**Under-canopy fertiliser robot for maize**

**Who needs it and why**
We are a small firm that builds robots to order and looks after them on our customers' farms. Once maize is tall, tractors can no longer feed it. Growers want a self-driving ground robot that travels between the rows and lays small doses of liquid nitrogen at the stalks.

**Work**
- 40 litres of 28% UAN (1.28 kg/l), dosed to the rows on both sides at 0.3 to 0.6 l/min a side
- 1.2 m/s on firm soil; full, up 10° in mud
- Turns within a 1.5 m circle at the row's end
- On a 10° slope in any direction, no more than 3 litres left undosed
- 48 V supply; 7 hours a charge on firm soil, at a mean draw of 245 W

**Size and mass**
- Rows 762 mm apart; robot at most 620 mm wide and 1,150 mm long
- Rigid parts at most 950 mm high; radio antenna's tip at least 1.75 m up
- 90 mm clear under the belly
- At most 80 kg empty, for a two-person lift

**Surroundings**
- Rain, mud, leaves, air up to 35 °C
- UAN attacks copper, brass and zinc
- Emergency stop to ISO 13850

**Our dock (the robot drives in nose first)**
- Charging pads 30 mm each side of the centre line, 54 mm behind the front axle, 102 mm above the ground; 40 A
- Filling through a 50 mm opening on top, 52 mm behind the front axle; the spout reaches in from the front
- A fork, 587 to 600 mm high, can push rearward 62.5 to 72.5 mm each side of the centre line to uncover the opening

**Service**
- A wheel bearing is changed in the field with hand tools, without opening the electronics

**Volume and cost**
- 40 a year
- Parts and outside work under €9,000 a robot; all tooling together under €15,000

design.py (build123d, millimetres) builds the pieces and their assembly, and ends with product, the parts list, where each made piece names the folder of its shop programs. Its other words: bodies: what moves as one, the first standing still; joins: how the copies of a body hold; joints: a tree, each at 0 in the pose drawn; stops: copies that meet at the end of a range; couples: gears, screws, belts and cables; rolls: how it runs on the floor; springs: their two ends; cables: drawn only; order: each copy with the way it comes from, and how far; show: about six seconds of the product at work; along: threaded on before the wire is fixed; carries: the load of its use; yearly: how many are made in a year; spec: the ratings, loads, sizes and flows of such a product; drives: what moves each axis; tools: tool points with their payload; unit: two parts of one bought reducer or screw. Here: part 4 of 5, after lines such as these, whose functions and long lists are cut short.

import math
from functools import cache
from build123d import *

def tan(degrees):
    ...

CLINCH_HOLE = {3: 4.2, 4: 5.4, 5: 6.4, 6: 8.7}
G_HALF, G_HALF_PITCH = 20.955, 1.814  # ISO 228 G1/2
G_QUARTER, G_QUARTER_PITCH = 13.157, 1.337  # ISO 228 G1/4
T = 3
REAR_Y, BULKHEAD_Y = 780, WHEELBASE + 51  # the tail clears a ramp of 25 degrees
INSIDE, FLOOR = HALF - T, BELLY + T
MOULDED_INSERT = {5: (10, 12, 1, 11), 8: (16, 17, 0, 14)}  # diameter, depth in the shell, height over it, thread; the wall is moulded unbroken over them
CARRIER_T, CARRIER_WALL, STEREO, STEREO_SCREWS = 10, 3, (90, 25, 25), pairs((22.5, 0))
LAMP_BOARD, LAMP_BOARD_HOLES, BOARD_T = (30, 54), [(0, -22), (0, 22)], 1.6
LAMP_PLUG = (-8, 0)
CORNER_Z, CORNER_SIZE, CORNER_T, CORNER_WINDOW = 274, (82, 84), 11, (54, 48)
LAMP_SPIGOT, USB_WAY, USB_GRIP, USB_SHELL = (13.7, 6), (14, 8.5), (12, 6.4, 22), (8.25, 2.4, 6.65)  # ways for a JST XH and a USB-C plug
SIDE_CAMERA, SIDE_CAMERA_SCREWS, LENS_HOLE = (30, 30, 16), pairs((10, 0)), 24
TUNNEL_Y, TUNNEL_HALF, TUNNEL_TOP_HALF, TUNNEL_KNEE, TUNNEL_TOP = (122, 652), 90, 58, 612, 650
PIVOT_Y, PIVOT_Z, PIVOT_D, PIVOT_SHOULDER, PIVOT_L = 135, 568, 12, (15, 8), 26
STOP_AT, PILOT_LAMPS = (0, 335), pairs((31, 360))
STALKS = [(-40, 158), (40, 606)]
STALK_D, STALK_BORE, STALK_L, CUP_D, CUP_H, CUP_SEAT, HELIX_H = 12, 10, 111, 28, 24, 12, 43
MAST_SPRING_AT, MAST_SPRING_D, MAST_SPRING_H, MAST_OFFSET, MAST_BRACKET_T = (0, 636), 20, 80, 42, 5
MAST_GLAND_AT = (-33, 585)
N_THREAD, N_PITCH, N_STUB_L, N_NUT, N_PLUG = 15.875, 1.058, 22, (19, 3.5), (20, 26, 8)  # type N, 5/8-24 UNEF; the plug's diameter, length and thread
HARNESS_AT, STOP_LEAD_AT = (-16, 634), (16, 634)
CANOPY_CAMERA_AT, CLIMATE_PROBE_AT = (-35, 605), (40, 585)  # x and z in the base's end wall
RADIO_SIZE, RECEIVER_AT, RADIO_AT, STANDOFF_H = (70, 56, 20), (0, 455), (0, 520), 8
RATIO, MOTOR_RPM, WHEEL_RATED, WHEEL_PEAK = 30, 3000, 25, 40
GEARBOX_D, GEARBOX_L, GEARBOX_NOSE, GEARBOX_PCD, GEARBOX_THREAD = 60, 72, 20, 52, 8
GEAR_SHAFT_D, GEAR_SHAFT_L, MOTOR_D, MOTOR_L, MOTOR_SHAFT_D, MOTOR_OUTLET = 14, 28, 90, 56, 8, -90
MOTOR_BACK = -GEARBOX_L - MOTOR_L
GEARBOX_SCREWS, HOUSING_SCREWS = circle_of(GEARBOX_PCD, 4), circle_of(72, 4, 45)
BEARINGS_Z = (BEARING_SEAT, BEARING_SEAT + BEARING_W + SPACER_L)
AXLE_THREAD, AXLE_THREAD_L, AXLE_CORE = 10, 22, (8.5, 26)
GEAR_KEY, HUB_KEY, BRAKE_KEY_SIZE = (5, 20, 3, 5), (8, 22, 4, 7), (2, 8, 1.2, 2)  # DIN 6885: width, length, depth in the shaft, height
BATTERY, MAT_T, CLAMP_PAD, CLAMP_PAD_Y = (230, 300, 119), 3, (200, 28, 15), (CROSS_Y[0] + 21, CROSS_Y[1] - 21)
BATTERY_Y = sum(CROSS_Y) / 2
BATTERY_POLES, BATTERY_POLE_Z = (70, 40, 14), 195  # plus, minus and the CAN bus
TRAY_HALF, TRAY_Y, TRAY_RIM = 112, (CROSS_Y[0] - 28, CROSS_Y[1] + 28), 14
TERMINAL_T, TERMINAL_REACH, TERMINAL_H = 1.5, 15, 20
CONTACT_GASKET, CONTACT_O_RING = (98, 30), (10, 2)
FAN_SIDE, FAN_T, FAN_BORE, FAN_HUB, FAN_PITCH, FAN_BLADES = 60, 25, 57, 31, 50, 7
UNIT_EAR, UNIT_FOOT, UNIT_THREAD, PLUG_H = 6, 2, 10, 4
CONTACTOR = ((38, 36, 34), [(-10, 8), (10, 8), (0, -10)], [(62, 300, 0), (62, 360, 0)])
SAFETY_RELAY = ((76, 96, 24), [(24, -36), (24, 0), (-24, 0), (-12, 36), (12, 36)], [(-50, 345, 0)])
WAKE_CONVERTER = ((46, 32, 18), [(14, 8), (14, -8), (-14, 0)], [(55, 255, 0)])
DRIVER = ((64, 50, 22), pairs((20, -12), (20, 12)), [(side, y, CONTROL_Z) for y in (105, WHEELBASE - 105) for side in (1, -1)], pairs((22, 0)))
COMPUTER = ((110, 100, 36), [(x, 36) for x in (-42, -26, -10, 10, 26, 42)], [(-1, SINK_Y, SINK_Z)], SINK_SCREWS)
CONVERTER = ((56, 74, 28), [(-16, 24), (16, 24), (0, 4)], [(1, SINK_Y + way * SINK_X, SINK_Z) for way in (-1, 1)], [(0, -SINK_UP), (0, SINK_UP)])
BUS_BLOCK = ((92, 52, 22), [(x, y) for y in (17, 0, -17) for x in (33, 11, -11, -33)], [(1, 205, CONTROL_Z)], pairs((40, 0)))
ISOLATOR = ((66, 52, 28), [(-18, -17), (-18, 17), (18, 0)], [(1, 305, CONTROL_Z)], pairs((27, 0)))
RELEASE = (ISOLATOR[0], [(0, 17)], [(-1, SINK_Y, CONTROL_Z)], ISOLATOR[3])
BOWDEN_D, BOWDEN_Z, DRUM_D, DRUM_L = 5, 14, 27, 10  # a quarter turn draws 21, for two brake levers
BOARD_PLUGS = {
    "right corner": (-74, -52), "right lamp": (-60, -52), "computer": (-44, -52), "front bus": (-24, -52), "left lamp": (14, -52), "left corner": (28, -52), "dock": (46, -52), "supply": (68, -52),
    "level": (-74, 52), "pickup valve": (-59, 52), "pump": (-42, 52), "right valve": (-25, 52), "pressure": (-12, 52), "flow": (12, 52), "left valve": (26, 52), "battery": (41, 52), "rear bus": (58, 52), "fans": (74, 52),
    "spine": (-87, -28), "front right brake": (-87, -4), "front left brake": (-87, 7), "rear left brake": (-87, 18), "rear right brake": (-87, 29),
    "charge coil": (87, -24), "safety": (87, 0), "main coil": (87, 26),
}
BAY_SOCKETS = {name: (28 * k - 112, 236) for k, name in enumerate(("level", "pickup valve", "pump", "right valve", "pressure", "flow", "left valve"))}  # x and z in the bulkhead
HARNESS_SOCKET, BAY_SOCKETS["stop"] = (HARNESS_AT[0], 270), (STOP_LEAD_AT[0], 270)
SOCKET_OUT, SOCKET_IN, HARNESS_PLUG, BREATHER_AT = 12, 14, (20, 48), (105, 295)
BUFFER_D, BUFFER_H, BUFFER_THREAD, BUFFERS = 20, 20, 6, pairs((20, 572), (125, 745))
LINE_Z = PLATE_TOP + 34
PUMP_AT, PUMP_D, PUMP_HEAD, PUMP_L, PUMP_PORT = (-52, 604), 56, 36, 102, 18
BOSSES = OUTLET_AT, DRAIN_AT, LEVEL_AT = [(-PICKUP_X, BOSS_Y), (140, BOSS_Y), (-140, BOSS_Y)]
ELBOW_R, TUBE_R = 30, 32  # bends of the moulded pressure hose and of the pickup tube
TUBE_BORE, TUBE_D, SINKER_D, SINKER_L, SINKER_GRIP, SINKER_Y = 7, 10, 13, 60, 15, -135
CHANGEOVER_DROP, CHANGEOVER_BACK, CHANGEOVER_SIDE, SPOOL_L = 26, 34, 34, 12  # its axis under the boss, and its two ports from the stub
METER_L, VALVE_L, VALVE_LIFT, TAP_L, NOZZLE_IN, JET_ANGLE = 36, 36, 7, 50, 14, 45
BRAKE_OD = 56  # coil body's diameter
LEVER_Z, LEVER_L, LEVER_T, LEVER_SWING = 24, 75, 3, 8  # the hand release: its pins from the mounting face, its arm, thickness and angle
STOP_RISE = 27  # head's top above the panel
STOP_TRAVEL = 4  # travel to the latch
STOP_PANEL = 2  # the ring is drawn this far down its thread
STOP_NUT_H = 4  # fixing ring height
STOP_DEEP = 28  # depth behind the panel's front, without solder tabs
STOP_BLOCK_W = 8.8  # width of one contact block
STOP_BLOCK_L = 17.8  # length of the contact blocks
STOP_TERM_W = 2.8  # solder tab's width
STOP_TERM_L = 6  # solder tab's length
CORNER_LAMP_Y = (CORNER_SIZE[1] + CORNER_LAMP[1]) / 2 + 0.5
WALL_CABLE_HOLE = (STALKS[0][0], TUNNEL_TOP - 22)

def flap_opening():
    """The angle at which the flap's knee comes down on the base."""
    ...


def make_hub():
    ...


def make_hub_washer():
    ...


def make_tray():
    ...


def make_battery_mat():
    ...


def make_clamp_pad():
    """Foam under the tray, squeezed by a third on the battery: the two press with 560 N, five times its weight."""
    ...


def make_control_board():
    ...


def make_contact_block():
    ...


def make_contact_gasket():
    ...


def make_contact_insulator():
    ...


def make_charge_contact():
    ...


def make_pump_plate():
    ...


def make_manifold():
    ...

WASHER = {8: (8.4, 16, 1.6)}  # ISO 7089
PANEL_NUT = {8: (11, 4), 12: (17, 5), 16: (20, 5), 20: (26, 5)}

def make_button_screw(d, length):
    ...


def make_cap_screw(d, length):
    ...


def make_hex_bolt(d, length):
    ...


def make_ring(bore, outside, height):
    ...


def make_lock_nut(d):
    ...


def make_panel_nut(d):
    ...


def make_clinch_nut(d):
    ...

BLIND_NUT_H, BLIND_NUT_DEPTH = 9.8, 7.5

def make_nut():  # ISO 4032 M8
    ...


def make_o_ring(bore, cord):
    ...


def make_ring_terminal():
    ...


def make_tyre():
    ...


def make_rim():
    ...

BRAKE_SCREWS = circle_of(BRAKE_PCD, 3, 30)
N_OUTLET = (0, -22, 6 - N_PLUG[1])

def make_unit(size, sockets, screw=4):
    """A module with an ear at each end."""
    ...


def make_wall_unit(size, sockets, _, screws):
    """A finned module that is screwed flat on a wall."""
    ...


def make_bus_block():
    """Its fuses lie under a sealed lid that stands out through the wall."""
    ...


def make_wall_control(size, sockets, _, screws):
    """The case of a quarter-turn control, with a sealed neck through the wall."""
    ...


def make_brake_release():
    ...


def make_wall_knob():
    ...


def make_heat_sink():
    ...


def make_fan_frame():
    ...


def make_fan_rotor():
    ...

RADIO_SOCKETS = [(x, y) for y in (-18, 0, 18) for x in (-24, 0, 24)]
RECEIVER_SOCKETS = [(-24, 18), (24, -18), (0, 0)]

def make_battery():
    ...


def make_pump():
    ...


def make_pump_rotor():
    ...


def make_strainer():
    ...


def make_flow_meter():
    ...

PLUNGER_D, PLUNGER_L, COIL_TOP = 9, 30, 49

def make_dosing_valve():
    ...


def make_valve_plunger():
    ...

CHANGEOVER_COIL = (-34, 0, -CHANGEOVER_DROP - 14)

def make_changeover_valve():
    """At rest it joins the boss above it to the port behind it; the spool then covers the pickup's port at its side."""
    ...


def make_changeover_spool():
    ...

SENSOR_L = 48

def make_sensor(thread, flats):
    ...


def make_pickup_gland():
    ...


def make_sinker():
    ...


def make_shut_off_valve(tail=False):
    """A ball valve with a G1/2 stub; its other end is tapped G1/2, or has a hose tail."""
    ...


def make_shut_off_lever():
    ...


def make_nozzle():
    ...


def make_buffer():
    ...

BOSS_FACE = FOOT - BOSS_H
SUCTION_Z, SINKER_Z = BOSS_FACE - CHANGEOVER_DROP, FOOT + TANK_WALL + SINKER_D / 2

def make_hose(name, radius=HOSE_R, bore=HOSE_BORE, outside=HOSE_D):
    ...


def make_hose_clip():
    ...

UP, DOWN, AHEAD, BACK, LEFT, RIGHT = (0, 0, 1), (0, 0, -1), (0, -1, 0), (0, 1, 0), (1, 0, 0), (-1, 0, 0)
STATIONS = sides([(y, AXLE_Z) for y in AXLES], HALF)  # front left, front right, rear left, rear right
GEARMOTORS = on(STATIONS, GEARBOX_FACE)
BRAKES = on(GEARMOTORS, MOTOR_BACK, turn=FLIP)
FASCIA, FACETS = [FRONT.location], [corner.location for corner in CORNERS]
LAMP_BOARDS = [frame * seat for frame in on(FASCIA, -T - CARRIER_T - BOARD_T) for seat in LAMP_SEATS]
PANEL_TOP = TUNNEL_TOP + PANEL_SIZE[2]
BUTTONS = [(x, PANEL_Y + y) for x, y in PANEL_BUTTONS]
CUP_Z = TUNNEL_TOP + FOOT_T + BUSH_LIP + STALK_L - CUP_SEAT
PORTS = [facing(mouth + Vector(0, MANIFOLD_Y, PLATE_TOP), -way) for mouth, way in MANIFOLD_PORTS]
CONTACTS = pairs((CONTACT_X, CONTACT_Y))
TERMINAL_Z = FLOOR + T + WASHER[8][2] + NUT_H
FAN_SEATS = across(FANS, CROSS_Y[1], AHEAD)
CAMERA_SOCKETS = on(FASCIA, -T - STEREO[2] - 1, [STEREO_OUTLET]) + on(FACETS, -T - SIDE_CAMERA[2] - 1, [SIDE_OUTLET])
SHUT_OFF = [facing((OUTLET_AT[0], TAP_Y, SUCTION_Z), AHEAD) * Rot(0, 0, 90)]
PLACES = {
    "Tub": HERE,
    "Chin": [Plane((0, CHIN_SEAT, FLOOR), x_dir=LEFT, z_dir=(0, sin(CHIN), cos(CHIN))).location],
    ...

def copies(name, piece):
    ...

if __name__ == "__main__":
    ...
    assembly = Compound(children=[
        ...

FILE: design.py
        *copies("Hub", make_hub()),  # Hub
        *copies("Hub washer", make_hub_washer()),  # Hub washer
        *copies("Axle bolt", make_hex_bolt(AXLE_THREAD, 25)),  # Axle bolt
        *copies("Rim", make_rim()),  # Rim
        *copies("Tyre", make_tyre()),  # Tyre
        *copies("Wheel washer", make_ring(*WASHER[8])),  # Wheel washer
        *copies("Wheel bolt", make_hex_bolt(8, 16)),  # Wheel bolt
        *copies("Contact block", make_contact_block()),  # Contact block
        *copies("Contact gasket", make_contact_gasket()),  # Contact gasket
        *copies("Contact O-ring", make_o_ring(*CONTACT_O_RING)),  # Contact O-ring
        *copies("Contact insulator", make_contact_insulator()),  # Contact insulator
        *copies("Charge contact", make_charge_contact()),  # Charge contact
        *copies("Contact washer", make_ring(*WASHER[8])),  # Contact washer
        *copies("Contact nut", make_nut()),  # Contact nut
        *copies("Ring terminal", make_ring_terminal()),  # Ring terminal
        *copies("Terminal nut", make_lock_nut(8)),  # Terminal nut
        *copies("Battery mat", make_battery_mat()),  # Battery mat
        *copies("Battery", make_battery()),  # Battery
        *copies("Clamp pad", make_clamp_pad()),  # Clamp pad
        *copies("Tray", make_tray()),  # Tray
        *copies("Tray screw", make_button_screw(5, 10)),  # Tray screw
        *copies("Tray nut", make_clinch_nut(4)),  # Tray nut
        *copies("Unit screw", make_button_screw(4, 8)),  # Unit screw
        *copies("Motor driver", make_wall_unit(*DRIVER)),  # Motor driver
        *copies("Vision computer", make_wall_unit(*COMPUTER)),  # Vision computer
        *copies("Converter 24 V", make_wall_unit(*CONVERTER)),  # Converter 24 V
        *copies("Converter 12 V", make_wall_unit(*CONVERTER)),  # Converter 12 V
        *copies("Bus block", make_bus_block()),  # Bus block
        *copies("Contactor", make_unit(*CONTACTOR[:2])),  # Contactor
        *copies("Safety relay", make_unit(*SAFETY_RELAY[:2])),  # Safety relay
        *copies("Wake converter", make_unit(*WAKE_CONVERTER[:2])),  # Wake converter
        *copies("Isolator", make_wall_control(*ISOLATOR)),  # Isolator
        *copies("Isolator knob", make_wall_knob()),  # Isolator knob
        *copies("Brake release", make_brake_release()),  # Brake release
        *copies("Brake release knob", make_wall_knob()),  # Brake release knob
        *copies("Wall screw", make_button_screw(4, 10)),  # Wall screw
        *copies("Heat sink", make_heat_sink()),  # Heat sink
        *copies("Sink screw", make_button_screw(4, 16)),  # Sink screw
        *copies("Fan frame", make_fan_frame()),  # Fan frame
        *copies("Fan rotor", make_fan_rotor()),  # Fan rotor
        *copies("Fan nut", make_clinch_nut(4)),  # Fan nut
        *copies("Fan screw", make_button_screw(4, 30)),  # Fan screw
        *copies("Board standoff", make_ring(3, CLINCH_HOLE[3], STANDOFF_H)),  # Board standoff
        *copies("Control board", make_control_board()),  # Control board
        *copies("Board screw", make_button_screw(3, 6)),  # Board screw
        *copies("Buffer", make_buffer()),  # Buffer
        *copies("Buffer screw", make_button_screw(6, 8)),  # Buffer screw
        *copies("Pump plate", make_pump_plate()),  # Pump plate
        *copies("Pump nut", make_clinch_nut(4)),  # Pump nut
        *copies("Pump screw", make_button_screw(4, 10)),  # Pump screw
        *copies("Pump", make_pump()),  # Pump
        *copies("Pump rotor", make_pump_rotor()),  # Pump rotor
        *copies("Strainer", make_strainer()),  # Strainer
        *copies("Manifold", make_manifold()),  # Manifold
        *copies("Manifold nut", make_clinch_nut(5)),  # Manifold nut
        *copies("Manifold screw", make_cap_screw(5, 60)),  # Manifold screw
        *copies("Dosing valve", make_dosing_valve()),  # Dosing valve
        *copies("Valve plunger", make_valve_plunger()),  # Valve plunger
        *copies("Pressure sensor", make_sensor(G_QUARTER, 20)),  # Pressure sensor
        *copies("Pickup gland", make_pickup_gland()),  # Pickup gland
        *copies("Pickup tube", make_hose("Pickup tube", TUBE_R, TUBE_BORE, TUBE_D)),  # Pickup tube
        *copies("Pickup sinker", make_sinker()),  # Pickup sinker
        *copies("Changeover spool", make_changeover_spool()),  # Changeover spool
        *copies("Flow meter", make_flow_meter()),  # Flow meter
        *copies("Changeover valve", make_changeover_valve()),  # Changeover valve
        *copies("Shut-off valve", make_shut_off_valve()),  # Shut-off valve
        *copies("Shut-off lever", make_shut_off_lever()),  # Shut-off lever
        *copies("Drain valve", make_shut_off_valve(tail=True)),  # Drain valve
        *copies("Drain lever", make_shut_off_lever()),  # Drain lever
        *copies("Level sensor", make_sensor(G_HALF, 24)),  # Level sensor
        *copies("Nozzle", make_nozzle()),  # Nozzle
        *copies("Nozzle nut", make_panel_nut(16)),  # Nozzle nut
        *copies("Suction hose", make_hose("Suction hose")),  # Suction hose
        *copies("Pressure hose", make_hose("Pressure hose", ELBOW_R)),  # Pressure hose
        *copies("Drain hose", make_hose("Drain hose")),  # Drain hose
        *copies("Nozzle hose", make_hose("Nozzle hose")),  # Nozzle hose
        *copies("Hose clip", make_hose_clip()),  # Hose clip
    ])


# ---- Pieces
SHEET, BAR, STAINLESS, RUBBER = "aluminium 5052-H32", "aluminium 6061-T6", "stainless steel 304", "rubber EPDM"
TEAL, BRONZE, CHARCOAL, BLACK = "#0b6c70 plastic", "#62564b paint", "#26272e plastic", "black plastic"
SMOKED = "#2b2628 tinted plastic"
GEARMOTOR = f"brushless motor 48 V 300 W {MOTOR_RPM} rpm with Hall sensors and encoder, on a planetary gearbox 60 mm {RATIO}:1"
BRAKE = "spring-applied brake 1 N m, 24 V, bore 8, 56 x 29, with hand release"
CABLE_CONTROL = "sealed quarter-turn control for two Bowden cables, with detent and two-pole switch"
BREAKER = "sealed battery isolator and circuit breaker 60 V 60 A, lockable quarter-turn knob"
FAN = "axial fan on its brushless motor 24 V 2 W, 60 x 60 x 25, 38 m3/h"
WHEEL = "tubeless tractor-tread wheel 3.50-6, 330 x 86, four holes on 101.6"
STOP_BUTTON = "emergency stop button 16 mm, 30 mm head, twist release, 2 NC"
MAST = "glass-fibre collinear antenna 900 MHz 8 dBi, 20 x 1220, N connector"
PUMP = "diaphragm pump on its DC motor 24 V 36 W, 3 L/min, built-in bypass at 3.5 bar, tails for hose 10, EPDM"
VALVE = "solenoid valve 2/2, closed at rest, 24 V 6 W, G1/4 to hose 10, EPDM"
CHANGEOVER = "direct-acting solenoid valve 3/2, 24 V 6 W, G1/2 and push-in 10 to G1/2, EPDM"
TAP, DRAIN_TAP = "ball valve G1/2 male to female, PTFE seats", "ball valve G1/2 to hose 10, PTFE seats"


def made(folder, material, finish):
    return {"folder": folder, "material": material, "finish": finish}


def standard(name):
    return {"bought": name, "finish": "stainless steel"} if name.startswith(("ISO", "CLINCH", "STANDOFF", "STUD")) else {"bought": name}


def bought(name, material, finish, grams, *threads):
    return {"bought": name, "material": material, "finish": finish, "grams": grams, **({"threads": list(threads)} if threads else {})}


def male(d, pitch, z0, z1, at=(0, 0)):
    return {"male": True, "d": d, "pitch": pitch, "from": [*at, z0], "to": [*at, z1]}


def female(*sizes):
    return {**male(*sizes), "male": False}


def key(size):
    width, length, _, height = size
    return bought(f"parallel key DIN6885 A {width} x {height} x {length}, steel C45", "steel C45", "bright steel", round(0.0074 * width * height * length, 1))


def sealing_screw(head, d, pitch, length, grams):
    return bought(f"stainless self-sealing {head} screw M{d} x {length}, O-ring under its head", STAINLESS, "stainless steel", grams, male(d, pitch, 0, -length))


def moulded_insert(d, pitch, grams):
    _, _, rise, thread = MOULDED_INSERT[d]
    return bought(f"blind knurled and grooved insert M{d} for rotational moulding", "stainless steel 316", "stainless steel", grams, female(d, pitch, rise, rise - thread))


def wall_unit(name, unit, *rest):
    return bought(name, *rest, *[female(4, 0.7, 0, UNIT_THREAD, at) for at in unit[3]])


def round_socket(poles, amps):
    return bought(f"keyed M16 panel socket, {poles} poles, {amps} A, IP67", STAINLESS, "stainless steel", 22, male(16, 0.75, 0, -9), male(16, 0.75, 4, SOCKET_OUT))


def round_plug(poles, amps):
    return bought(f"keyed M16 cable plug with coupling ring, {poles} poles, {amps} A, IP67", "PA6", BLACK, 18, female(16, 0.75, 0, SOCKET_OUT - 4))


def gland(d):
    return bought(f"nylon cable gland M{d}x1.5, IP68", "PA6", BLACK, d - 7, male(d, 1.5, 0, -8))


def panel_nut(d, pitch, material="PA6", finish=BLACK):
    return bought(f"panel locknut M{d}x{pitch}", material, finish, d / 6, female(d, pitch, 0, PANEL_NUT[d][1]))


def hose(grams):
    return bought("braided EPDM hose 3/8 inch, 9.5 x 15, 10 bar", RUBBER, "black rubber", grams)


BLIND_NUT = bought("stainless self-clinching blind nut M5, closed end", STAINLESS, "stainless steel", 3.4, female(5, 0.8, -0.9, BLIND_NUT_DEPTH))
GROMMET = bought("rubber grommet for a 20 mm hole, bore 14, slit open", RUBBER, "black rubber", 2)
BIG_WASHER = bought("large washer ISO7093 M8, 8.4 x 24 x 2, stainless A2", STAINLESS, "stainless steel", 6.2)
QUARTER_STUB = male(G_QUARTER, G_QUARTER_PITCH, 0, -9)
PIECES = {
    "Tub": made("tub", SHEET, BRONZE),
    "Chin": made("chin", SHEET, BRONZE),
    "Nose": made("nose", SHEET, BRONZE),
    "Rear wall": made("rear_wall", SHEET, BRONZE),
    "Bulkhead": made("bulkhead", SHEET, BRONZE),
    "Cross member": made("cross_member", SHEET, BRONZE),
    "Battery stop": made("battery_stop", SHEET, BRONZE),
    "Axle post": made("axle_post", SHEET, BRONZE),
    "Post nut": standard("CLINCH M6"),
    "Rim frame": made("rim_frame", SHEET, BRONZE),
    "Rim nut": BLIND_NUT,
    "Tab nut": BLIND_NUT,
    "Hatch nut": standard("CLINCH M5"),
    "Cross member nut": standard("CLINCH M5"),
    "Hatch": made("hatch", SHEET, BRONZE),
    "Hatch screw": bought("knurled thumb screw M5 x 10, with collar, head 20 x 11.5", "stainless steel 303", "stainless steel", 15.4, male(5, 0.8, 0, -10)),
    "Tow eye": bought("stainless lifting eye M8, ring 36 x 20, 140 kg", STAINLESS, "stainless steel", 47, male(8, 1.25, 0, -13)),
    "Tow eye washer": BIG_WASHER,
    "Tow eye nut": standard("ISO4032 M8"),
    "Deck seal": made("deck_seal", "foam", "black foam"),
    "Deck spacer": bought("aluminium spacer 9 x 5.5 x 3", "aluminium", "aluminium", 0.3),
    "Deck": made("deck", SHEET, "#80776d paint"),
    "Deck screw": standard("ISO7380 M5x14"),
    "Tab screw": standard("ISO7380 M5x10"),
    "Mount pad": made("mount_pad", RUBBER, "black rubber"),
    "Mount sleeve": bought("stainless spacer 12 x 8.4 x 11", STAINLESS, "stainless steel", 5),
    "Tank strip": made("tank_strip", RUBBER, "black rubber"),
    "Tank": made("tank", "HDPE", TEAL),
    "Tail": made("tail", "HDPE", TEAL),
    "Tank insert": moulded_insert(8, 1.25, 20),
    "Tail insert": moulded_insert(8, 1.25, 20),
    "Ridge insert": moulded_insert(5, 0.8, 7),
    "Mount washer": bought("fender washer M8, 8.4 x 30 x 2, stainless A2", STAINLESS, "stainless steel", 10.3),
    "Mount bolt": standard("ISO4017 M8x25"),
    "Fill neck": made("fill_neck", "HDPE", BLACK),
    "Tank boss": made("tank_boss", "HDPE", BLACK),
    "Tank vent": bought("push-in splash-proof tank vent for a 12 mm hole, bore 6, EPDM", RUBBER, "black rubber", 3),
    "Breather": bought("membrane breather plug M12x1.5, IP67", "PA6", BLACK, 4, male(12, 1.5, 0, -9)),
    "Breather nut": panel_nut(12, 1.5),
    "Front gasket": made("front_gasket", "foam", "black foam"),
    "Front bezel": made("front_bezel", "PA12", CHARCOAL),
    "Front window": made("front_window", "acrylic", SMOKED),
    "Lamp lens": made("lamp_lens", "acrylic", "#eef4ff plastic"),
    "Front carrier": made("front_carrier", "PA12", BLACK),
    "Bezel insert": standard("INSERT M4x8"),
    "Bezel screw": sealing_screw("button", 4, 0.7, 20, 2.4),
    "Stereo camera": bought("stereo depth camera 90 x 25 x 25, USB 3, 5 V 3.5 W", "aluminium", BLACK, 72, *[female(3, 0.5, 0, 7, at) for at in STEREO_SCREWS]),
    "Stereo camera screw": standard("ISO7380 M3x8"),
    "Lamp board": made("lamp_board", "FR4", "white plastic"),
    "Lamp insert": standard("INSERT M3x4"),
    "Lamp screw": standard("ISO7380 M3x6"),
    "Corner gasket": made("corner_gasket", "foam", "black foam"),
    "Corner bezel": made("corner_bezel", "PA12", CHARCOAL),
    "Corner window": made("corner_window", "acrylic", SMOKED),
    "Corner carrier": made("corner_carrier", "PA12", BLACK),
    "Corner insert": standard("INSERT M4x8"),
    "Corner screw": sealing_screw("button", 4, 0.7, 25, 2.8),
    "Side camera": bought("USB camera 30 x 30 with M12 lens, 5 V 1 W", "aluminium", BLACK, 30, *[female(3, 0.5, 0, 7, at) for at in SIDE_CAMERA_SCREWS]),
    "Side camera screw": standard("ISO7380 M3x8"),
    "Camera plug": bought("moulded USB-C end of a USB 3 camera lead, grip 12 x 6.4", "PVC", BLACK, 3.3),
    "Corner lamp": bought("sealed LED lamp bar 70 x 10, 24 V 1.5 W, lead with JST XH plug", "PC", "#dcdcdc plastic", 14),
    "Spine base": made("spine_base", SHEET, "aluminium"),
    "Base screw": bought("stainless button head screw with collar, ISO 7380-2, M5 x 12", STAINLESS, "stainless steel", 3, male(5, 0.8, 0, -12)),  # tightened to 2 N m
    "Spine wall": made("spine_wall", SHEET, "black paint"),
    "Wall grommet": GROMMET,
    "Dock pad": made("dock_pad", RUBBER, "black rubber"),
    "Side nut": standard("CLINCH M4"),
    "Side screw": standard("ISO7380 M4x16"),
    "Tunnel": made("tunnel", SHEET, "polished aluminium"),
    "Tunnel nut": standard("CLINCH M3"),
    "Fill flap": made("fill_flap", SHEET, "aluminium"),
    "Flap plate": made("flap_plate", "PA12", "#474c57 plastic"),
    "Flap nut": standard("CLINCH M3"),
    "Flap screw": standard("ISO7380 M3x10"),
    "Flap seal": made("flap_seal", "foam", "black foam"),
    "Flap horn": made("flap_horn", "PA12", BLACK),
    "Horn stud": standard("STUD M3x12"),
    "Horn nut": standard("ISO10511 M3"),
    "Pivot sleeve": made("pivot_sleeve", STAINLESS, "stainless steel"),
    "Flap spring": made("flap_spring", "stainless spring steel 301", "stainless steel"),
    "Pivot screw": standard("ISO7380 M5x40"),
    "Pivot washer": bought("large washer DIN9021 M5, 5.3 x 15 x 1.2, stainless A2", STAINLESS, "stainless steel", 1.5),
    "Pivot nut": standard("ISO7040 M5"),
    "Switch panel": made("switch_panel", "PA12", "#3c4048 plastic"),
    "Panel screw": standard("ISO7380 M3x25"),
    "Push button": bought("sealed stainless push button 16 mm, 48 V 2 A", STAINLESS, "stainless steel", 16, male(16, 1, 0, -14)),
    "Button nut": panel_nut(16, 1, STAINLESS, "stainless steel"),
    "Pilot lamp": bought("LED pilot lamp 8 mm, 24 V 0.3 W", "PC", "#e6dcf0 plastic", 6, male(8, 0.75, 0, -12)),
    "Pilot lamp nut": panel_nut(8, 0.75, STAINLESS, "stainless steel"),
    "Stop button ground": bought("self-adhesive yellow ring for a stop button, 60 x 21 x 0.5", "aluminium", "yellow paint", 3.3),
    "Stop button body": bought(STOP_BUTTON, "PA6", BLACK, 5, male(16, 1, -9.5, -0.5)),
    "Stop button head": bought(STOP_BUTTON, "PA6", "red plastic", 6),
    "Stop button nut": bought(STOP_BUTTON, "PA6", "grey plastic", 1.5, female(16, 1, -STOP_PANEL - STOP_NUT_H, -STOP_PANEL)),
    "Stop button contacts": bought(STOP_BUTTON, "PA6", "grey plastic", 5),
    "Stalk foot": made("stalk_foot", BAR, "black paint"),
    "Stalk screw": standard("ISO7380 M3x8"),
    "Cable bush": bought("nylon cable bush for an 8 mm hole, bore 6", "PA6", BLACK, 0.3),
    "Antenna stalk": bought("carbon-fibre tube 12 x 10 x 111", "carbon fibre", BLACK, 6),
    "Antenna cup": made("antenna_cup", BAR, "black paint"),
    "Satellite antenna": bought("helical multi-band GNSS antenna 27 x 43, lead with MCX plug of 4.5", "ASA", BLACK, 20, male(10, 1.5, 0, -8)),
    "Mast spring": bought("stainless antenna shock mount 20 x 80, M8 studs", STAINLESS, "stainless steel", 120, male(8, 1.25, 0, -T - 13), male(8, 1.25, MAST_SPRING_H, MAST_SPRING_H + MAST_BRACKET_T + 12)),
    "Mast washer": standard("ISO7089 M8"),
    "Mast nut": standard("ISO7040 M8"),
    "Mast bracket": made("mast_bracket", STAINLESS, "stainless steel"),
    "Mast ferrule": bought(MAST, "aluminium", "chrome", 75, male(N_THREAD, N_PITCH, 0, -N_STUB_L)),
    "Mast": bought(MAST, "glass fibre", "#d5dde2 plastic", 260),
    "Connector nut": bought("thin nut 5/8-24 UNEF for an N connector", STAINLESS, "stainless steel", 3, female(N_THREAD, N_PITCH, 0, N_NUT[1])),
    "Mast plug": bought("right-angle N plug on a 6 mm coaxial lead, SMA at its other end", "brass", "nickel", 45, female(N_THREAD, N_PITCH, 0, -N_PLUG[2])),
    "Plug boot": {**bought("right-angle heat-shrink rubber boot, adhesive-lined, for an N plug on a 6 mm lead", "rubber", "black rubber", 6.5), "flexible": True},
    "Cable tie": {**bought("cable tie 4.8 x 140", "PA6", BLACK, 1), "flexible": True},
    "Mast gland": gland(20),
    "Mast gland nut": panel_nut(20, 1.5),
    "Harness socket": round_socket(14, 3),
    "Harness socket nut": panel_nut(16, 0.75, STAINLESS, "stainless steel"),
    "Harness plug": round_plug(14, 3),
    "Bay socket": round_socket(4, 6),
    "Bay socket nut": panel_nut(16, 0.75, STAINLESS, "stainless steel"),
    "Bay plug": round_plug(4, 6),
    "Harness gland": gland(16),
    "Harness gland nut": panel_nut(16, 1.5),
    "Canopy camera": bought("sealed wide-angle camera, M16 barrel, 5 V 1 W", "aluminium", BLACK, 35, male(16, 1.5, 0, -14)),
    "Canopy camera nut": panel_nut(16, 1.5),
    "Climate probe": bought("temperature and humidity probe, M12 barrel, 5 V", "PA6", "grey plastic", 15, male(12, 1.5, 0, -12)),
    "Climate probe nut": panel_nut(12, 1.5),
    "Radio plate": made("radio_plate", SHEET, "aluminium"),
    "Roof screw": standard("ISO7380 M3x8"),
    "Radio nut": standard("CLINCH M3"),
    "Radio standoff": standard("STANDOFF M3x8"),
    "Satellite receiver": bought("dual-antenna RTK receiver, 24 V 2 W, IP67", "aluminium", "blue paint", 110),
    "Radio": bought("LTE and 900 MHz gateway with terminals, 24 V 4 W, IP67", "aluminium", "grey paint", 130),
    "Radio screw": standard("ISO7380 M3x6"),
    "Gearbox": bought(GEARMOTOR, "steel C45", "black paint", 680, *[female(5, 0.8, 0, -GEARBOX_THREAD, at) for at in GEARBOX_SCREWS]),
    "Gearbox output": bought(GEARMOTOR, "alloy steel 42CrMo4", "bright steel", 380),
    "Motor": bought(GEARMOTOR, "mild steel S235", "dark grey paint", 1200, *[female(3, 0.5, MOTOR_BACK, MOTOR_BACK + 9, at) for at in BRAKE_SCREWS]),
    "Motor rotor": bought(GEARMOTOR, "steel C45", "bright steel", 420),
    "Gearbox screw": standard("ISO7380 M5x12"),
    "Gearbox key": key(GEAR_KEY),
    "Brake key": key(BRAKE_KEY_SIZE),
    "Brake body": bought(BRAKE, "mild steel S235", "zinc steel", 254),
    "Brake plate": bought(BRAKE, "mild steel S235", "nitrided grey steel", 51),
    "Brake disc": bought(BRAKE, "steel hub, aluminium disc with linings", "black linings", 25),
    "Brake leads": bought(BRAKE, "copper wire in silicone", "red silicone", 0.2),
    "Brake lever": bought(BRAKE, "mild steel S235", "zinc steel", 28),
    "Brake screw": standard("ISO4762 M3x35"),
    "Bearing housing": made("bearing_housing", BAR, "anodised aluminium"),
    "Housing O-ring": standard("ORING 82x2"),
    "Housing screw": sealing_screw("cap", 6, 1, 25, 7.8),
    "Bearing inner ring": standard("BEARING 6005"),
    "Bearing outer ring": standard("BEARING 6005"),
    "Axle": made("axle", "stainless steel 420", "stainless steel"),
    "Bearing spacer": made("bearing_spacer", STAINLESS, "stainless steel"),
    "Circlip": {**bought("bore circlip DIN 472 47 x 1.75, groove 49.5 x 1.85", "spring steel", "blackened spring steel", 6.5), "flexible": True},
    "Shaft seal": bought("rotary shaft seal 30 x 47 x 7, type AS, nbr", "rubber", "black rubber", 15),
    "Axle O-ring": standard("ORING 22x1.5"),
    "Seal sleeve": made("seal_sleeve", "stainless steel 420", "stainless steel"),
    "Hub key": key(HUB_KEY),
    "Hub": made("hub", BAR, "anodised aluminium"),
    "Hub washer": made("hub_washer", STAINLESS, "stainless steel"),
    "Axle bolt": standard("ISO4017 M10x25"),
    "Rim": bought(WHEEL, "mild steel S235", "#2b2b2b paint", 900),
    "Tyre": bought(WHEEL, "rubber NR", "#4d463d rubber", 1600),
    "Wheel washer": standard("ISO7089 M8"),
    "Wheel bolt": standard("ISO4017 M8x16"),
    "Contact block": made("contact_block", "PA12", BLACK),
    "Contact gasket": made("contact_gasket", "foam", "black foam"),
    "Contact O-ring": standard("ORING 10x2"),
    "Contact insulator": made("contact_insulator", "acetal (POM)", BLACK),
    "Charge contact": made("charge_contact", STAINLESS, "stainless steel"),
    "Contact washer": standard("ISO7089 M8"),
    "Contact nut": standard("ISO4032 M8"),
    "Ring terminal": bought("tinned crimp terminal 10 mm2, M8, bent 90 degrees", "copper", "tin", 9),
    "Terminal nut": standard("ISO7040 M8"),
    "Battery mat": made("battery_mat", RUBBER, "black rubber"),
    "Battery": bought("lithium battery 48 V 40 Ah with protection board, thermistor, CAN bus and lifting straps, 60 A, rated for use at 60 C", "ABS", "#27364f plastic", 11500),
    "Clamp pad": made("clamp_pad", "foam", "black foam"),
    "Tray": made("tray", SHEET, "aluminium"),
    "Tray screw": standard("ISO7380 M5x10"),
    "Tray nut": standard("CLINCH M4"),
    "Unit screw": standard("ISO7380 M4x8"),
    "Motor driver": wall_unit("brushless motor driver 48 V 20 A, CAN, with safe torque off", DRIVER, "aluminium", "black paint", 130),
    "Vision computer": wall_unit("fanless vision computer 12 V 25 W, cooled through its base", COMPUTER, "aluminium", "dark grey paint", 520),
    "Converter 24 V": wall_unit("DC converter 48 V to 24 V 10 A, current-limited, with remote switch", CONVERTER, "aluminium", "aluminium", 250),
    "Converter 12 V": wall_unit("DC converter 48 V to 12 V 5 A, with remote switch", CONVERTER, "aluminium", "aluminium", 200),
    "Bus block": wall_unit("two-pole panel fuse block 58 V 100 A with gasket and sealed outside lid, four 20 A and two 10 A fuses", BUS_BLOCK, "PA6", BLACK, 190),
    "Contactor": bought("DC contactor 60 V 80 A with precharge and mirror contact, coil 24 V 3 W", "PA6", BLACK, 120),
    "Safety relay": bought("two-channel safety relay 24 V 2 W, force-guided contacts 8 A, cross-fault detection, monitored reset", "PA6", "yellow plastic", 180),
    "Wake converter": bought("DC converter 48 V to 24 V 2 A, fused and safe against reversed poles", "aluminium", "aluminium", 60),
    "Isolator": wall_unit(BREAKER, ISOLATOR, "PA6", BLACK, 170),
    "Isolator knob": bought(BREAKER, "PA6", "red plastic", 15),
    "Brake release": wall_unit(CABLE_CONTROL, RELEASE, "PA6", BLACK, 190),
    "Brake release knob": bought(CABLE_CONTROL, "PA6", "yellow plastic", 15),
    "Wall screw": sealing_screw("button", 4, 0.7, 10, 1.5),
    "Heat sink": bought("extruded heat sink 122 x 110 x 25, four holes", "aluminium", "black paint", 310),
    "Sink screw": sealing_screw("button", 4, 0.7, 16, 2),
    "Fan frame": bought(FAN, "PBT-GF30", BLACK, 38),
    "Fan rotor": bought(FAN, "PBT-GF30", "dark grey plastic", 26),
    "Fan nut": standard("CLINCH M4"),
    "Fan screw": standard("ISO7380 M4x30"),
    "Board standoff": standard("STANDOFF M3x8"),
    "Control board": made("control_board", "FR4", "#1d6b3a plastic"),
    "Board screw": standard("ISO7380 M3x6"),
    "Buffer": bought("rubber buffer 20 x 20, stainless M6 female both ends", "rubber NR", "black rubber", 16, female(6, 1, 0, BUFFER_THREAD), female(6, 1, BUFFER_H, BUFFER_H - BUFFER_THREAD)),
    "Buffer screw": standard("ISO7380 M6x8"),
    "Pump plate": made("pump_plate", SHEET, "black paint"),
    "Pump nut": standard("CLINCH M4"),
    "Pump screw": standard("ISO7380 M4x10"),
    "Pump": bought(PUMP, "PP", BLACK, 500),
    "Pump rotor": bought(PUMP, "steel C45", "bright steel", 150),
    "Strainer": bought("bowl strainer 50 mesh, G1/2 to hose 10", "PP", "grey plastic", 50, male(G_HALF, G_HALF_PITCH, 0, -12)),
    "Manifold": made("manifold", "acetal (POM)", "white plastic"),
    "Manifold nut": standard("CLINCH M5"),
    "Manifold screw": standard("ISO4762 M5x60"),
    "Dosing valve": bought(VALVE, "PP", BLACK, 120, QUARTER_STUB),
    "Valve plunger": bought(VALVE, "stainless steel 430", "stainless steel", 14),
    "Pressure sensor": bought("pressure transmitter 6 bar, G1/4, 5 V", "stainless steel 316", "stainless steel", 55, QUARTER_STUB),
    "Pickup gland": bought("bored-through compression fitting G1/2 for tube 10", "PP", BLACK, 14, male(G_HALF, G_HALF_PITCH, 0, -12)),
    "Pickup tube": {**bought("polyethylene suction tube 10 x 7", "LDPE", "white plastic", 32), "flexible": True},
    "Pickup sinker": bought("suction weight 13 x 60 for tube 10", "stainless steel 316", "stainless steel", 39),
    "Changeover spool": bought(CHANGEOVER, "stainless steel 430", "stainless steel", 4),
    "Flow meter": bought("turbine flow meter 0.1 to 3 L/min, G1/4 to hose 10, 5 V", "PP", "white plastic", 35, QUARTER_STUB),
    "Changeover valve": bought(CHANGEOVER, "PP", BLACK, 170, male(G_HALF, G_HALF_PITCH, 0, 12),
                               {**female(G_HALF, G_HALF_PITCH, 0, 0), "from": [0, CHANGEOVER_BACK, -CHANGEOVER_DROP], "to": [0, CHANGEOVER_BACK - 12, -CHANGEOVER_DROP]}),
    "Shut-off valve": bought(TAP, "PP", "grey plastic", 45, male(G_HALF, G_HALF_PITCH, 0, 12), female(G_HALF, G_HALF_PITCH, -TAP_L, 12 - TAP_L)),
    "Shut-off lever": bought(TAP, "PP", "red plastic", 8),
    "Drain valve": bought(DRAIN_TAP, "PP", "grey plastic", 45, male(G_HALF, G_HALF_PITCH, 0, 12)),
    "Drain lever": bought(DRAIN_TAP, "PP", "red plastic", 8),
    "Level sensor": bought("hydrostatic level transmitter 50 mbar, G1/2, 5 V", "stainless steel 316", "stainless steel", 85, male(G_HALF, G_HALF_PITCH, 0, -9)),
    "Nozzle": bought("bulkhead stream nozzle 1 mm with diaphragm check valve, M16, hose 10", "PP", BLACK, 35, male(16, 1.5, 0, -NOZZLE_IN)),
    "Nozzle nut": panel_nut(16, 1.5),
    "Suction hose": hose(49),
    "Pressure hose": bought("moulded 90 degree elbow hose of reinforced EPDM, 3/8 inch, 9.5 x 15, 10 bar", RUBBER, "black rubber", 14),
    "Drain hose": hose(22),
    "Nozzle hose": hose(12),
    "Hose clip": {**bought("stainless worm-drive hose clip 10 to 16", STAINLESS, "stainless steel", 3), "flexible": True},
}


def every(*names):
    return [f"{name}-{k + 1}" for name in names for k in range(len(PLACES[name]))]


def share(k, parts, *names):
    """The k-th of equal shares of each name's copies."""
    return [copy for name in names for copy in every(name)[k * len(PLACES[name]) // parts:(k + 1) * len(PLACES[name]) // parts]]


def joined(how, name, other):
    """Joins each copy of name to its copy of other, the copies dealt out evenly."""
    ones, others = every(name), every(other)
    return [[copy, others[k * len(others) // len(ones)], how] for k, copy in enumerate(ones)]


def point(place, x=0, y=0, z=0):
    return tuple(round(v, 2) for v in (place * Pos(x, y, z)).position)


# ---- Bodies, joints and drives
WHEELS = ["front left", "front right", "rear left", "rear right"]
DOSING = ["left valve", "right valve"]
FANNING = ["left fan", "right fan"]
TURNING = ["Axle", "Gearbox output", "Gearbox key", "Bearing inner ring", "Bearing spacer", "Axle O-ring", "Seal sleeve", "Hub key", "Hub", "Hub washer", "Axle bolt", "Rim", "Tyre", "Wheel washer", "Wheel bolt"]
FLAP_OPEN = flap_opening()
WHEEL_SPEED = MOTOR_RPM / RATIO * 6
BODIES = {
    "chassis": ["Tub-1"],
    **{f"{name} wheel": share(k, 4, *TURNING) for k, name in enumerate(WHEELS)},
    **{f"{name} rotor": share(k, 4, "Motor rotor", "Brake key", "Brake disc") for k, name in enumerate(WHEELS)},
    **{f"{name} release": share(k, 4, "Brake lever") for k, name in enumerate(WHEELS)},
    "brake release": ["Brake release knob-1"],
    "isolator": ["Isolator knob-1"],
    **{name: share(k, 2, "Fan rotor") for k, name in enumerate(FANNING)},
    "flap": every("Fill flap", "Flap plate", "Flap nut", "Flap screw", "Flap seal", "Flap horn", "Horn stud", "Horn nut"),
    "pump rotor": ["Pump rotor-1"],
    **{name: share(k, 2, "Valve plunger") for k, name in enumerate(DOSING)},
    "pickup valve": ["Changeover spool-1"],
    "shut-off lever": ["Shut-off lever-1"],
    "drain lever": ["Drain lever-1"],
    "stop button": ["Stop button head-1"],
}


def joint(name, kind, at, axis, moves=None, **more):
    return {"name": name, "type": kind, "on": "chassis", "moves": moves or name, "at": at, "axis": axis, **more}

JOINTS = [
    *[joint(f"{name} wheel", "hinge", point(STATIONS[k], z=BEARINGS_Z[1]), LEFT) for k, name in enumerate(WHEELS)],
    *[joint(f"{name} rotor", "hinge", point(GEARMOTORS[k], z=MOTOR_OUTLET), LEFT) for k, name in enumerate(WHEELS)],
    # A quarter turn of the knob on the right wall draws each pair of brake levers together, and opens the stop circuit: the robot is then towed by its eyes.
    joint("brake release", "hinge", point(PLACES["Brake release"][0]), LEFT, range=[0, 90], holds_by=["Brake release-1", "Brake release knob-1"]),
    *[joint(f"{name} release", "hinge", point(BRAKES[k], z=LEVER_Z), (AHEAD, BACK)[k % 2], range=[0, LEVER_SWING]) for k, name in enumerate(WHEELS)],
    joint("isolator", "hinge", point(PLACES["Isolator"][0]), RIGHT, range=[0, 90], holds_by=["Isolator-1", "Isolator knob-1"]),
    *[joint(name, "hinge", point(FAN_SEATS[k], z=FAN_T / 2), BACK) for k, name in enumerate(FANNING)],
    # The dock's fork passes on both sides of the lid, 587 to 600 high, and pushes the horns; it holds the flap open while the spout comes in under it from the front.
    # The springs shut it with 8 N on the neck.
    joint("fill flap", "hinge", (0, PIVOT_Y, PIVOT_Z), RIGHT, "flap", range=[0, FLAP_OPEN]),
    joint("pump", "hinge", (PUMP_AT[0] - 70, PUMP_AT[1], LINE_Z), LEFT, "pump rotor"),
    *[joint(name, "slide", point(PORTS[k], z=VALVE_L / 2), UP, range=[0, VALVE_LIFT]) for k, name in enumerate(DOSING)],
    joint("pickup valve", "slide", (*OUTLET_AT, SUCTION_Z), BACK, range=[0, SPOOL_L]),
    joint("shut-off", "hinge", point(SHUT_OFF[0], z=-TAP_L / 2), RIGHT, "shut-off lever", range=[0, 90], holds_by=["Shut-off valve-1", "Shut-off lever-1"]),
    joint("drain", "hinge", (*DRAIN_AT, BOSS_FACE - TAP_L / 2), AHEAD, "drain lever", range=[0, 90], holds_by=["Drain valve-1", "Drain lever-1"]),
    joint("stop button", "slide", (*STOP_AT, TUNNEL_TOP + STOP_RISE), DOWN, range=[0, STOP_TRAVEL], holds_by=["Stop button body-1", "Stop button head-1"]),
]

# The tub's seams are TIG welds, run tight all round the dry bay. Pads, panes, corner lamps and stalks are bonded with polyurethane.
# Screws without a lock nut go in with medium threadlocker, pipe threads with PTFE tape, and the sinks and the units on the walls with heat-conducting sealant; none is listed
# "weld" on neck and bosses is a spin weld.
JOINS = [
    *[pair for name in ("Chin", "Nose", "Rear wall", "Bulkhead", "Cross member", "Battery stop", "Axle post", "Rim frame") for pair in joined("weld", name, "Tub")],
    *[pair for name in ("Nose", "Rear wall", "Bulkhead", "Axle post") for pair in joined("weld", name, "Rim frame")],
    *joined("weld", "Nose", "Chin"), *joined("weld", "Fill neck", "Tank"), *joined("weld", "Tank boss", "Tank"),
    *[pair for name, other in (
        ("Rim nut", "Rim frame"), ("Tab nut", "Nose"), ("Hatch nut", "Rear wall"), ("Cross member nut", "Cross member"), ("Post nut", "Axle post"),
        ("Bezel insert", "Front carrier"), ("Lamp insert", "Front carrier"), ("Corner insert", "Corner carrier"), ("Side nut", "Spine base"), ("Tunnel nut", "Tunnel"),
        ("Radio standoff", "Radio plate"), ("Radio nut", "Radio plate"), ("Flap nut", "Fill flap"), ("Horn stud", "Fill flap"),
        ("Tray nut", "Tray"), ("Board standoff", "Tray"), ("Pump nut", "Pump plate"), ("Manifold nut", "Pump plate"), ("Wall grommet", "Spine wall"),
        ("Bearing inner ring", "Axle"), ("Bearing outer ring", "Bearing housing"), ("Shaft seal", "Bearing housing"),
        ("Pickup tube", "Pickup sinker"), ("Pickup tube", "Pickup gland"), ("Pickup tube", "Changeover valve"),
    ) for pair in joined("press", name, other)],
    *[[nut, "Cross member-2", "press"] for nut in every("Fan nut")],
    *[[plug, camera, "press"] for plug, camera in zip(every("Camera plug"), every("Stereo camera", "Side camera"))],
    *[pair for name, other in (
        ("Deck seal", "Rim frame"), ("Tank strip", "Deck"), ("Front window", "Front bezel"), ("Lamp lens", "Front bezel"), ("Corner window", "Corner bezel"), ("Corner lamp", "Nose"), ("Mount pad", "Deck"),
        ("Dock pad", "Spine base"), ("Flap seal", "Fill flap"), ("Antenna stalk", "Stalk foot"), ("Antenna cup", "Antenna stalk"), ("Battery mat", "Tub"), ("Clamp pad", "Tray"), ("Stop button ground", "Tunnel"),
    ) for pair in joined("glue", name, other)],
    *[["Tank-1", insert, "overmould"] for insert in every("Tank insert", "Ridge insert")], *[["Tail-1", insert, "overmould"] for insert in every("Tail insert")],
    ["Cable tie-1", "Mast-1", "tie"],
    ["Plug boot-1", "Mast plug-1", "press"],
    *joined("snap", "Circlip", "Bearing housing"), *joined("snap", "Tank vent", "Tank"),
    *[join for k, (hose_copy, tail) in enumerate((
        ("Suction hose-1", "Strainer-1"), ("Suction hose-1", "Pump-1"), ("Pressure hose-1", "Pump-1"), ("Pressure hose-1", "Flow meter-1"), ("Drain hose-1", "Drain valve-1"),
        ("Nozzle hose-1", "Dosing valve-1"), ("Nozzle hose-1", "Nozzle-1"), ("Nozzle hose-2", "Dosing valve-2"), ("Nozzle hose-2", "Nozzle-2"),
    )) for join in ([hose_copy, tail, "press"], [f"Hose clip-{k + 1}", hose_copy, "clamp"])],
]


# ---- Cables
def lay(d, colour, *corners):
    """A cable along straight runs, bent at each corner to a radius of 3.2 diameters."""
    points = [Vector(p) for p in corners]
    ways = [(b - a).normalized() for a, b in zip(points, points[1:])]
    through = [(points[0], ways[0])]
    for corner, before, after in zip(points[1:], ways, ways[1:]):
        reach = 3.2 * d * tan(before.get_angle(after) / 2)
        through += [(corner - before * reach, before), (corner + after * reach, after)]
    through.append((points[-1], ways[-1]))
    return {"d": d, "finish": f"{colour} rubber", "through": [["chassis", [round(v, 2) for v in p], [round(v, 4) for v in way]] for p, way in through]}


def link(d, colour, one, *rest):
    """A cable between two ends, each given from its socket outward; places on the way that lack a height keep the one before."""
    corners = list(one)
    for place in rest[:-1]:
        corners.append((*place, corners[-1][2])[:3])
    return lay(d, colour, *corners, *rest[-1][::-1])


def upright(start, z):
    """The end of a cable that leaves its socket up or down, as far as the height z."""
    return [start, (*start[:2], z)]


def inboard(start, run, z=None):
    """The end of a cable that leaves a socket on a side wall, and may then rise to the height z."""
    foot = (start[0] - math.copysign(run, start[0]), *start[1:])
    return [start, *(upright(foot, z) if z else [foot])]


def lengthwise(start, y, z=None):
    """The end of a cable that leaves its socket along the robot as far as y, and may then rise or fall to the height z."""
    foot = (start[0], y, start[2])
    return [start, *(upright(foot, z) if z else [foot])]


def socket(name, which, k=0):
    size, sockets = UNITS[name][:2]
    return point(PLACES[name][k], *sockets[which], size[2] + PLUG_H)


def plug(name, z):
    return upright(point(PLACES["Control board"][0], *BOARD_PLUGS[name], BOARD_T), z)


def fuse(which, run=27):
    return inboard(socket("Bus block", which), run)


def driver(k, row, far, run=27):
    """A socket of a driver: the lower or upper row, at the end next to its motor or far from it."""
    return inboard(socket("Motor driver", 2 * row + ((k in (1, 2)) != far), k), run)


def computer(which, z):
    return inboard(socket("Vision computer", which), 17, z)


def radio(which, z, name="Radio"):
    return upright(socket(name, which), z)


def from_nose(frame, x, y, z, run, height=None):
    foot = point(frame, x, y, z - run)
    return [point(frame, x, y, z), *(upright(foot, height) if height else [foot])]


def dry_side(at, y, z=None, shift=0):
    return lengthwise((at[0] + shift, BULKHEAD_Y + T - SOCKET_IN, at[1]), y, z)


def wet_side(at, y, z=None):
    return lengthwise((at[0], BULKHEAD_Y + T + 4 + HARNESS_PLUG[1], at[1]), y, z)


def bowden(k, way):
    """The cable of one axle, from the knob's drum: its sheath ends on the right brake's lever, and its wire on the left one's."""
    side, y, z = RELEASE[2][0]
    wall = side * (INSIDE - BOWDEN_Z)
    right, left = [point(BRAKES[n], 0, -LEVER_L, LEVER_Z) for n in (k + 1, k)]
    cable = lay(BOWDEN_D, "black", (wall, y + way * DRUM_D / 2, z), (wall, y + way * 45, z), (side * 140, y + way * 90, z), (side * 140, right[1] - way * 60, z), (side * 52, *right[1:]), right)
    cable["through"][0][0], cable["through"][-1][0] = "brake release", f"{WHEELS[k + 1]} release"
    cable["through"].append([f"{WHEELS[k]} release", list(left), list(LEFT)])
    return cable


UNITS = {"Motor driver": DRIVER, "Vision computer": COMPUTER, "Converter 24 V": CONVERTER, "Converter 12 V": CONVERTER, "Bus block": BUS_BLOCK, "Isolator": ISOLATOR, "Brake release": RELEASE,
         "Contactor": CONTACTOR, "Safety relay": SAFETY_RELAY, "Wake converter": WAKE_CONVERTER, "Radio": (RADIO_SIZE, RADIO_SOCKETS), "Satellite receiver": (RADIO_SIZE, RECEIVER_SOCKETS)}
POLES = [(x, BATTERY_Y + BATTERY[1] / 2 - 6, BATTERY_POLE_Z) for x in BATTERY_POLES]
STUDS = [(x, y - TERMINAL_REACH, TERMINAL_Z + TERMINAL_H) for x, y in CONTACTS]
BRAKE_LEADS = [point(place, 0, -BRAKE_OD / 2 - 14.75, 14.4) for place in BRAKES]
ANTENNA_STUD = CUP_Z + CUP_H - 8
STOP_TAB = (STOP_AT[0] + STOP_BLOCK_W / 2, STOP_AT[1] + STOP_BLOCK_L / 2 - 0.8 * STOP_TERM_W, TUNNEL_TOP - STOP_DEEP - STOP_TERM_L)
BEHIND_TRAY = TRAY_Y[1] + 10

# Rails
#   48 V, 60 A peak: battery, isolator, main contactor, bus block; from there 20 A to each motor driver (2 x 2.5 mm2).
#   The isolator's knob and the bus block's fuses are reached from outside, on the left wall between the wheels.
#   48 V, 40 A charge: belly contacts, charge contactor, isolator, battery (10 mm2). The board closes the contactor only while it senses the dock, and opens it when the current ends.
#   24 V, 10 A: converter on a 10 A fuse of the bus block, control board; lamps, fans, radio, receiver, safety relay and the charge contactor's coil; 5 V and 3.3 V are made on the board.
#   24 V, 2 A from the dock: the wake converter hangs on the belly contacts and feeds the board through a diode, so the robot charges when flat, switched off or stopped.
#   24 V switched, 8 A (6.5 at the pump's peak): the same through the safety relay; main contactor's coil, brakes, pump and three valves.
#   12 V, 5 A: converter on the other 10 A fuse, vision computer, which feeds its cameras over USB.
#   The latching power button switches both converters by their remote inputs. No rail passes 55 V, so nothing needs an earth.
# Loads and inputs
#   Each motor (7.4 A rated, 12 peak) and its encoder: own driver, hybrid cable; the drivers and the battery hang on the board's CAN bus.
#   Four brakes (0.38 A each, held at half voltage), pump (1.5 A, peak 4.1), valves (0.25 A each), coils and lamps: low-side switches of the board, each branch behind a resettable fuse.
#   Flow, pressure and level: inputs of the board. Every lead of the wet bay ends in a plug at the bulkhead.
#   Power and start buttons, pilot lamps, canopy camera, climate probe: the gateway's terminals, then the spine harness,
#   whose poles part behind the bulkhead: four to the board, four (Ethernet) to the computer, two to the converters, two (start) to the safety relay.
# Stop circuit
#   Each contact of the stop button has its own pair of cores, in a cable of their own, and its own channel of the safety relay; the brake release's switch lies in both.
#   The relay cuts the switched rail, so the contactor drops and the brakes close, and apart from that the drivers' torque-off inputs. The board reads both back.
#   It resets only by the start button, and only if the contactor's mirror contact shows it open.
# Heat and energy, at 1.2 m/s on firm soil
#   Drives 150 W, dosing 25, computer and cameras 35, brakes 10, all else 25: 245 W, or 7 hours on nine tenths of the battery; full and in mud 380 W, or 4.5 hours.
#   The sealed bay takes 105 W of that, and 145 in mud. Gearmotors, drivers, computer and converters are bolted to the walls, and two fans stir the air round the battery.
#   0.6 m2 of painted hull and two finned sinks lose 11 W/K, and the air gives its share to them with 4 K: the battery stands 14 K over the field's air, 19 K in mud and 7 K on the dock.
# Leads to a plug are sheathed, with all their cores. They are tied in bundles over the tray; the ties are left out
CABLES = [
    *[link(7, "orange", upright(point(GEARMOTORS[k], 0, MOTOR_D / 2 + 6, MOTOR_OUTLET), 275), driver(k, 0, False, 30)) for k in range(4)],
    link(6, "red", fuse(4), driver(0, 0, True)),
    link(6, "red", fuse(0, 55), (-100, 125), driver(1, 0, True)),
    link(6, "red", fuse(7, 43), driver(2, 0, True, 43)),
    link(6, "red", fuse(2, 45), (-100, 270), (-100, 350), driver(3, 0, True, 30)),
    link(7, "red", lengthwise(POLES[0], BEHIND_TRAY, 250), (124, BEHIND_TRAY), inboard(socket("Isolator", 0), 25)),
    link(7, "black", lengthwise(POLES[1], BEHIND_TRAY, 324), (100, 270), fuse(3)),
    link(7, "red", inboard(socket("Isolator", 2), 25), fuse(11, 31)),
    link(7, "red", inboard(socket("Isolator", 1), 24), upright(socket("Contactor", 1), 321)),
    link(7, "red", upright(socket("Contactor", 0), 320), fuse(6, 30)),
    link(7, "red", upright(socket("Contactor", 1, 1), 313), upright(socket("Contactor", 1), 313)),
    link(7, "red", upright(STUDS[0], 313), (20, 330), upright(socket("Contactor", 0, 1), 313)),
    link(7, "black", upright(STUDS[1], 324), (95, 194), fuse(1)),
    link(4, "red", upright(socket("Contactor", 0, 1), 304), (90, 335), upright(socket("Wake converter", 0), 304)),
    link(4, "black", fuse(5, 40), upright(socket("Wake converter", 1), 288)),
    link(4, "red", upright(socket("Wake converter", 2), 287), (48, 200), plug("dock", 287)),
    link(5, "red", fuse(9, 23), inboard(socket("Converter 12 V", 1), 17)),
    link(5, "red", fuse(10, 23), inboard(socket("Converter 24 V", 1), 17)),
    link(5, "red", inboard(socket("Converter 24 V", 0), 29), (120, 112), (120, 112, 292), plug("supply", 292)),
    link(5, "red", inboard(socket("Converter 12 V", 0), 22), (120, 150, 226), (120, 150, 318), (-60, 250), computer(4, 318)),
    link(4, "grey", inboard(socket("Converter 24 V", 2), 14), inboard(socket("Converter 12 V", 2), 14)),
    link(4, "blue", computer(3, 298), plug("computer", 298)),
    link(4, "blue", plug("front bus", 299), driver(1, 1, True)),
    link(4, "blue", plug("rear bus", 299), (95, 250), (95, 350), driver(2, 1, True, 40)),
    *[link(4, "blue", driver(k, 1, False)[:1], driver(k + 1, 1, False)[:1]) for k in (0, 2)],
    link(4, "blue", lengthwise(POLES[2], BEHIND_TRAY, 285), (24, 280), plug("battery", 285)),
    *[link(4, "red", upright(BRAKE_LEADS[k], 221), (BRAKE_LEADS[k][0], y), (BRAKE_LEADS[k][0], y, z), *via, plug(f"{WHEELS[k]} brake", z))
      for k, (y, z, via) in enumerate(((28, 286, [(-60, 160)]), (28, 281, [(-100, 100)]), (472, 286, [(-95, 415), (-97, 230)]), (472, 281, [(-102, 420), (-103, 230)])))],
    *[link(4, "grey", upright(socket("Contactor", 2, k), 309), (x, 240), plug(name, 309)) for k, (x, name) in enumerate(((82, "main coil"), (100, "charge coil")))],
    *[link(4, "grey", upright(point(FAN_SEATS[k], 0, FAN_SIDE / 2, FAN_T / 2), 230), (x, 345, 245), (x, 345, 297), (0.6 * x, 282), plug("fans", 297)) for k, x in enumerate((138, -124))],
    link(6, "yellow", upright(socket("Safety relay", 0), 311), plug("safety", 311)),
    link(4, "yellow", upright(socket("Safety relay", 1), 304), upright(socket("Contactor", 2), 304)),
    link(4, "yellow", inboard(socket("Brake release", 0), 30), upright(socket("Safety relay", 2), 310)),
    link(5, "yellow", dry_side(BAY_SOCKETS["stop"], 490), (8, 450, 306), upright(socket("Safety relay", 4), 306)),
    link(4, "grey", dry_side(HARNESS_SOCKET, 490, shift=-2), (-44, 450, 306), upright(socket("Safety relay", 3), 306)),
    link(4, "grey", dry_side(HARNESS_SOCKET, 484, shift=2), (-14, 450, 316), (110, 400), (132, 345), (132, 345, 192), inboard(socket("Converter 24 V", 2), 17)),
    link(5, "black", dry_side(HARNESS_SOCKET, 496), (-70, 450, 312), (-108, 400), (-108, 170), plug("spine", 312)),
    link(4, "black", dry_side(HARNESS_SOCKET, 502, shift=-4), (-90, 450, 317), computer(5, 317)),
    *[link(4, "black", from_nose(CAMERA_SOCKETS[k], 0, 0, -USB_GRIP[2], 16, z), computer(which, z)) for k, (which, z) in enumerate(((1, 310), (2, 315), (0, 312)))],
    *[link(4, "grey", from_nose(LAMP_BOARDS[k], *LAMP_PLUG, 0, 28, 294), plug(name, 294)) for k, name in enumerate(("left lamp", "right lamp"))],
    *[link(4, "grey", from_nose(FACETS[k], 0, CORNER_LAMP_Y, -T - 2, 40), plug(name, CORNER_Z + CORNER_LAMP_Y)) for k, name in enumerate(("left corner", "right corner"))],
    *[link(5 if name == "pump" else 4, "black", plug(name, 292), (plug(name, 292)[0][0], TRAY_Y[1]), dry_side(at, 522, 292)) for name, at in BAY_SOCKETS.items() if name != "stop"],
    link(4, "grey", wet_side(BAY_SOCKETS["level"], 640), (LEVEL_AT[0], 640), upright((*LEVEL_AT, BOSS_FACE - SENSOR_L), BAY_SOCKETS["level"][1])),
    link(4, "black", wet_side(BAY_SOCKETS["pickup valve"], 652), (-104, 652, 264), upright(point(PLACES["Changeover valve"][0], *CHANGEOVER_COIL), 264)),
    link(5, "black", wet_side(BAY_SOCKETS["pump"], 662), (-130, 662, 224), upright((PUMP_AT[0] - 78, PUMP_AT[1], LINE_Z + PUMP_D / 2 + PLUG_H), 224)),
    *[link(4, "black", wet_side(BAY_SOCKETS[name], 690), upright(point(PORTS[k], 0, COIL_TOP, VALVE_L / 2), 240)) for k, name in enumerate(DOSING)],
    link(4, "grey", wet_side(BAY_SOCKETS["pressure"], 660), upright(point(PORTS[2], 0, 0, SENSOR_L), 260)),
    link(4, "grey", wet_side(BAY_SOCKETS["flow"], 640), upright(point(PORTS[3], 0, 20, METER_L / 2), 220)),
    link(8, "black", wet_side(HARNESS_SOCKET, HARNESS_AT[1], 594), (-16, 590, 580), (-60, 540, 570), (-60, 390), (0, 390), radio(4, 580)),
    link(5, "yellow", wet_side(BAY_SOCKETS["stop"], STOP_LEAD_AT[1], 584), (62, 540, 570), (62, 280), (15, 280), upright(STOP_TAB, 570)),
    link(6, "black", [point(PLACES["Mast plug"][0], *N_OUTLET)], (*MAST_GLAND_AT, point(PLACES["Mast plug"][0], *N_OUTLET)[2]), (*MAST_GLAND_AT, 595), radio(0, 595)),
    link(3, "black", upright((*STALKS[0], ANTENNA_STUD), WALL_CABLE_HOLE[1]), (STALKS[0][0], 300), (STALKS[0][0], 400, 603), radio(0, 603, "Satellite receiver")),
    link(3, "black", upright((*STALKS[1], ANTENNA_STUD), 603), (44, 500), radio(1, 603, "Satellite receiver")),
    link(4, "blue", radio(2, 600, "Satellite receiver"), radio(7, 600)),
    *[link(4, "grey", upright((*at, PANEL_TOP - 26), 590), (side * 48, 330), (side * 48, 490), radio(4 + side, 590)) for at, side in zip(BUTTONS, (1, -1))],
    *[link(4, "grey", upright((*at, TUNNEL_TOP - 18), 597), radio(7 + side, 597)) for at, side in zip(PILOT_LAMPS, (1, -1))],
    *[link(4, "black", lengthwise((x, TUNNEL_Y[1] - length, z), 606, 550), (x, 400), (turn, 400), radio(which, 550))
      for (x, z), length, turn, which in ((CANOPY_CAMERA_AT, 30, -6, 1), (CLIMATE_PROBE_AT, 20, 12, 2))],
    bowden(0, -1), bowden(2, 1),
]


# ---- Order of assembly
def put(what, way=UP, travel=250):
    step = {"put": every(what) if isinstance(what, str) and what in PLACES else [what] if isinstance(what, str) else what}
    if isinstance(way, list):
        return {**step, "path": way}
    return {**step, "from": list(way), "travel": travel}


def each(name, sign=1, travel=60):
    """Steps that bring each copy in along its own z axis, or against it."""
    ways = {}
    for copy, place in zip(every(name), PLACES[name]):
        ways.setdefault(tuple(round(sign * v, 4) + 0 for v in place.z_axis.direction), []).append(copy)
    return [put(some, way, travel) for way, some in ways.items()]


def group(name, *steps):
    return {"group": name, "steps": list(steps)}


def scaled(way, length):
    return [round(v * length, 2) for v in way]


def under_rim(names, run):
    """Steps for what comes down inside the rim frame, then outward under it, and last rearward onto its seat."""
    return [put([copy for name in names for copy, place in zip(every(name), PLACES[name]) if place.position.X * side > 0], [[0, -run, 0], [-40 * side, 0, 0], [0, 0, 250]]) for side in (1, -1)]


def gearmotor_steps(k):
    out, name = (LEFT, RIGHT)[k % 2], f"{WHEELS[k]} gearmotor"
    inward = (RIGHT, LEFT)[k % 2]
    steps = [put(share(k, 4, "Gearbox", "Gearbox output", "Motor", "Motor rotor")), put(share(k, 4, "Gearbox key")), put(share(k, 4, "Brake key"), DOWN),
             put(share(k, 4, "Brake body", "Brake plate", "Brake disc", "Brake leads", "Brake lever"), inward), put(share(k, 4, "Brake screw"), inward)]
    return [group(name, *steps), put(f"@{name}", [scaled(out, -29), [0, -25 * (k // 2), 115], scaled(out, -20), [0, 0, 200]]), put(share(k, 4, "Gearbox screw"), out)]
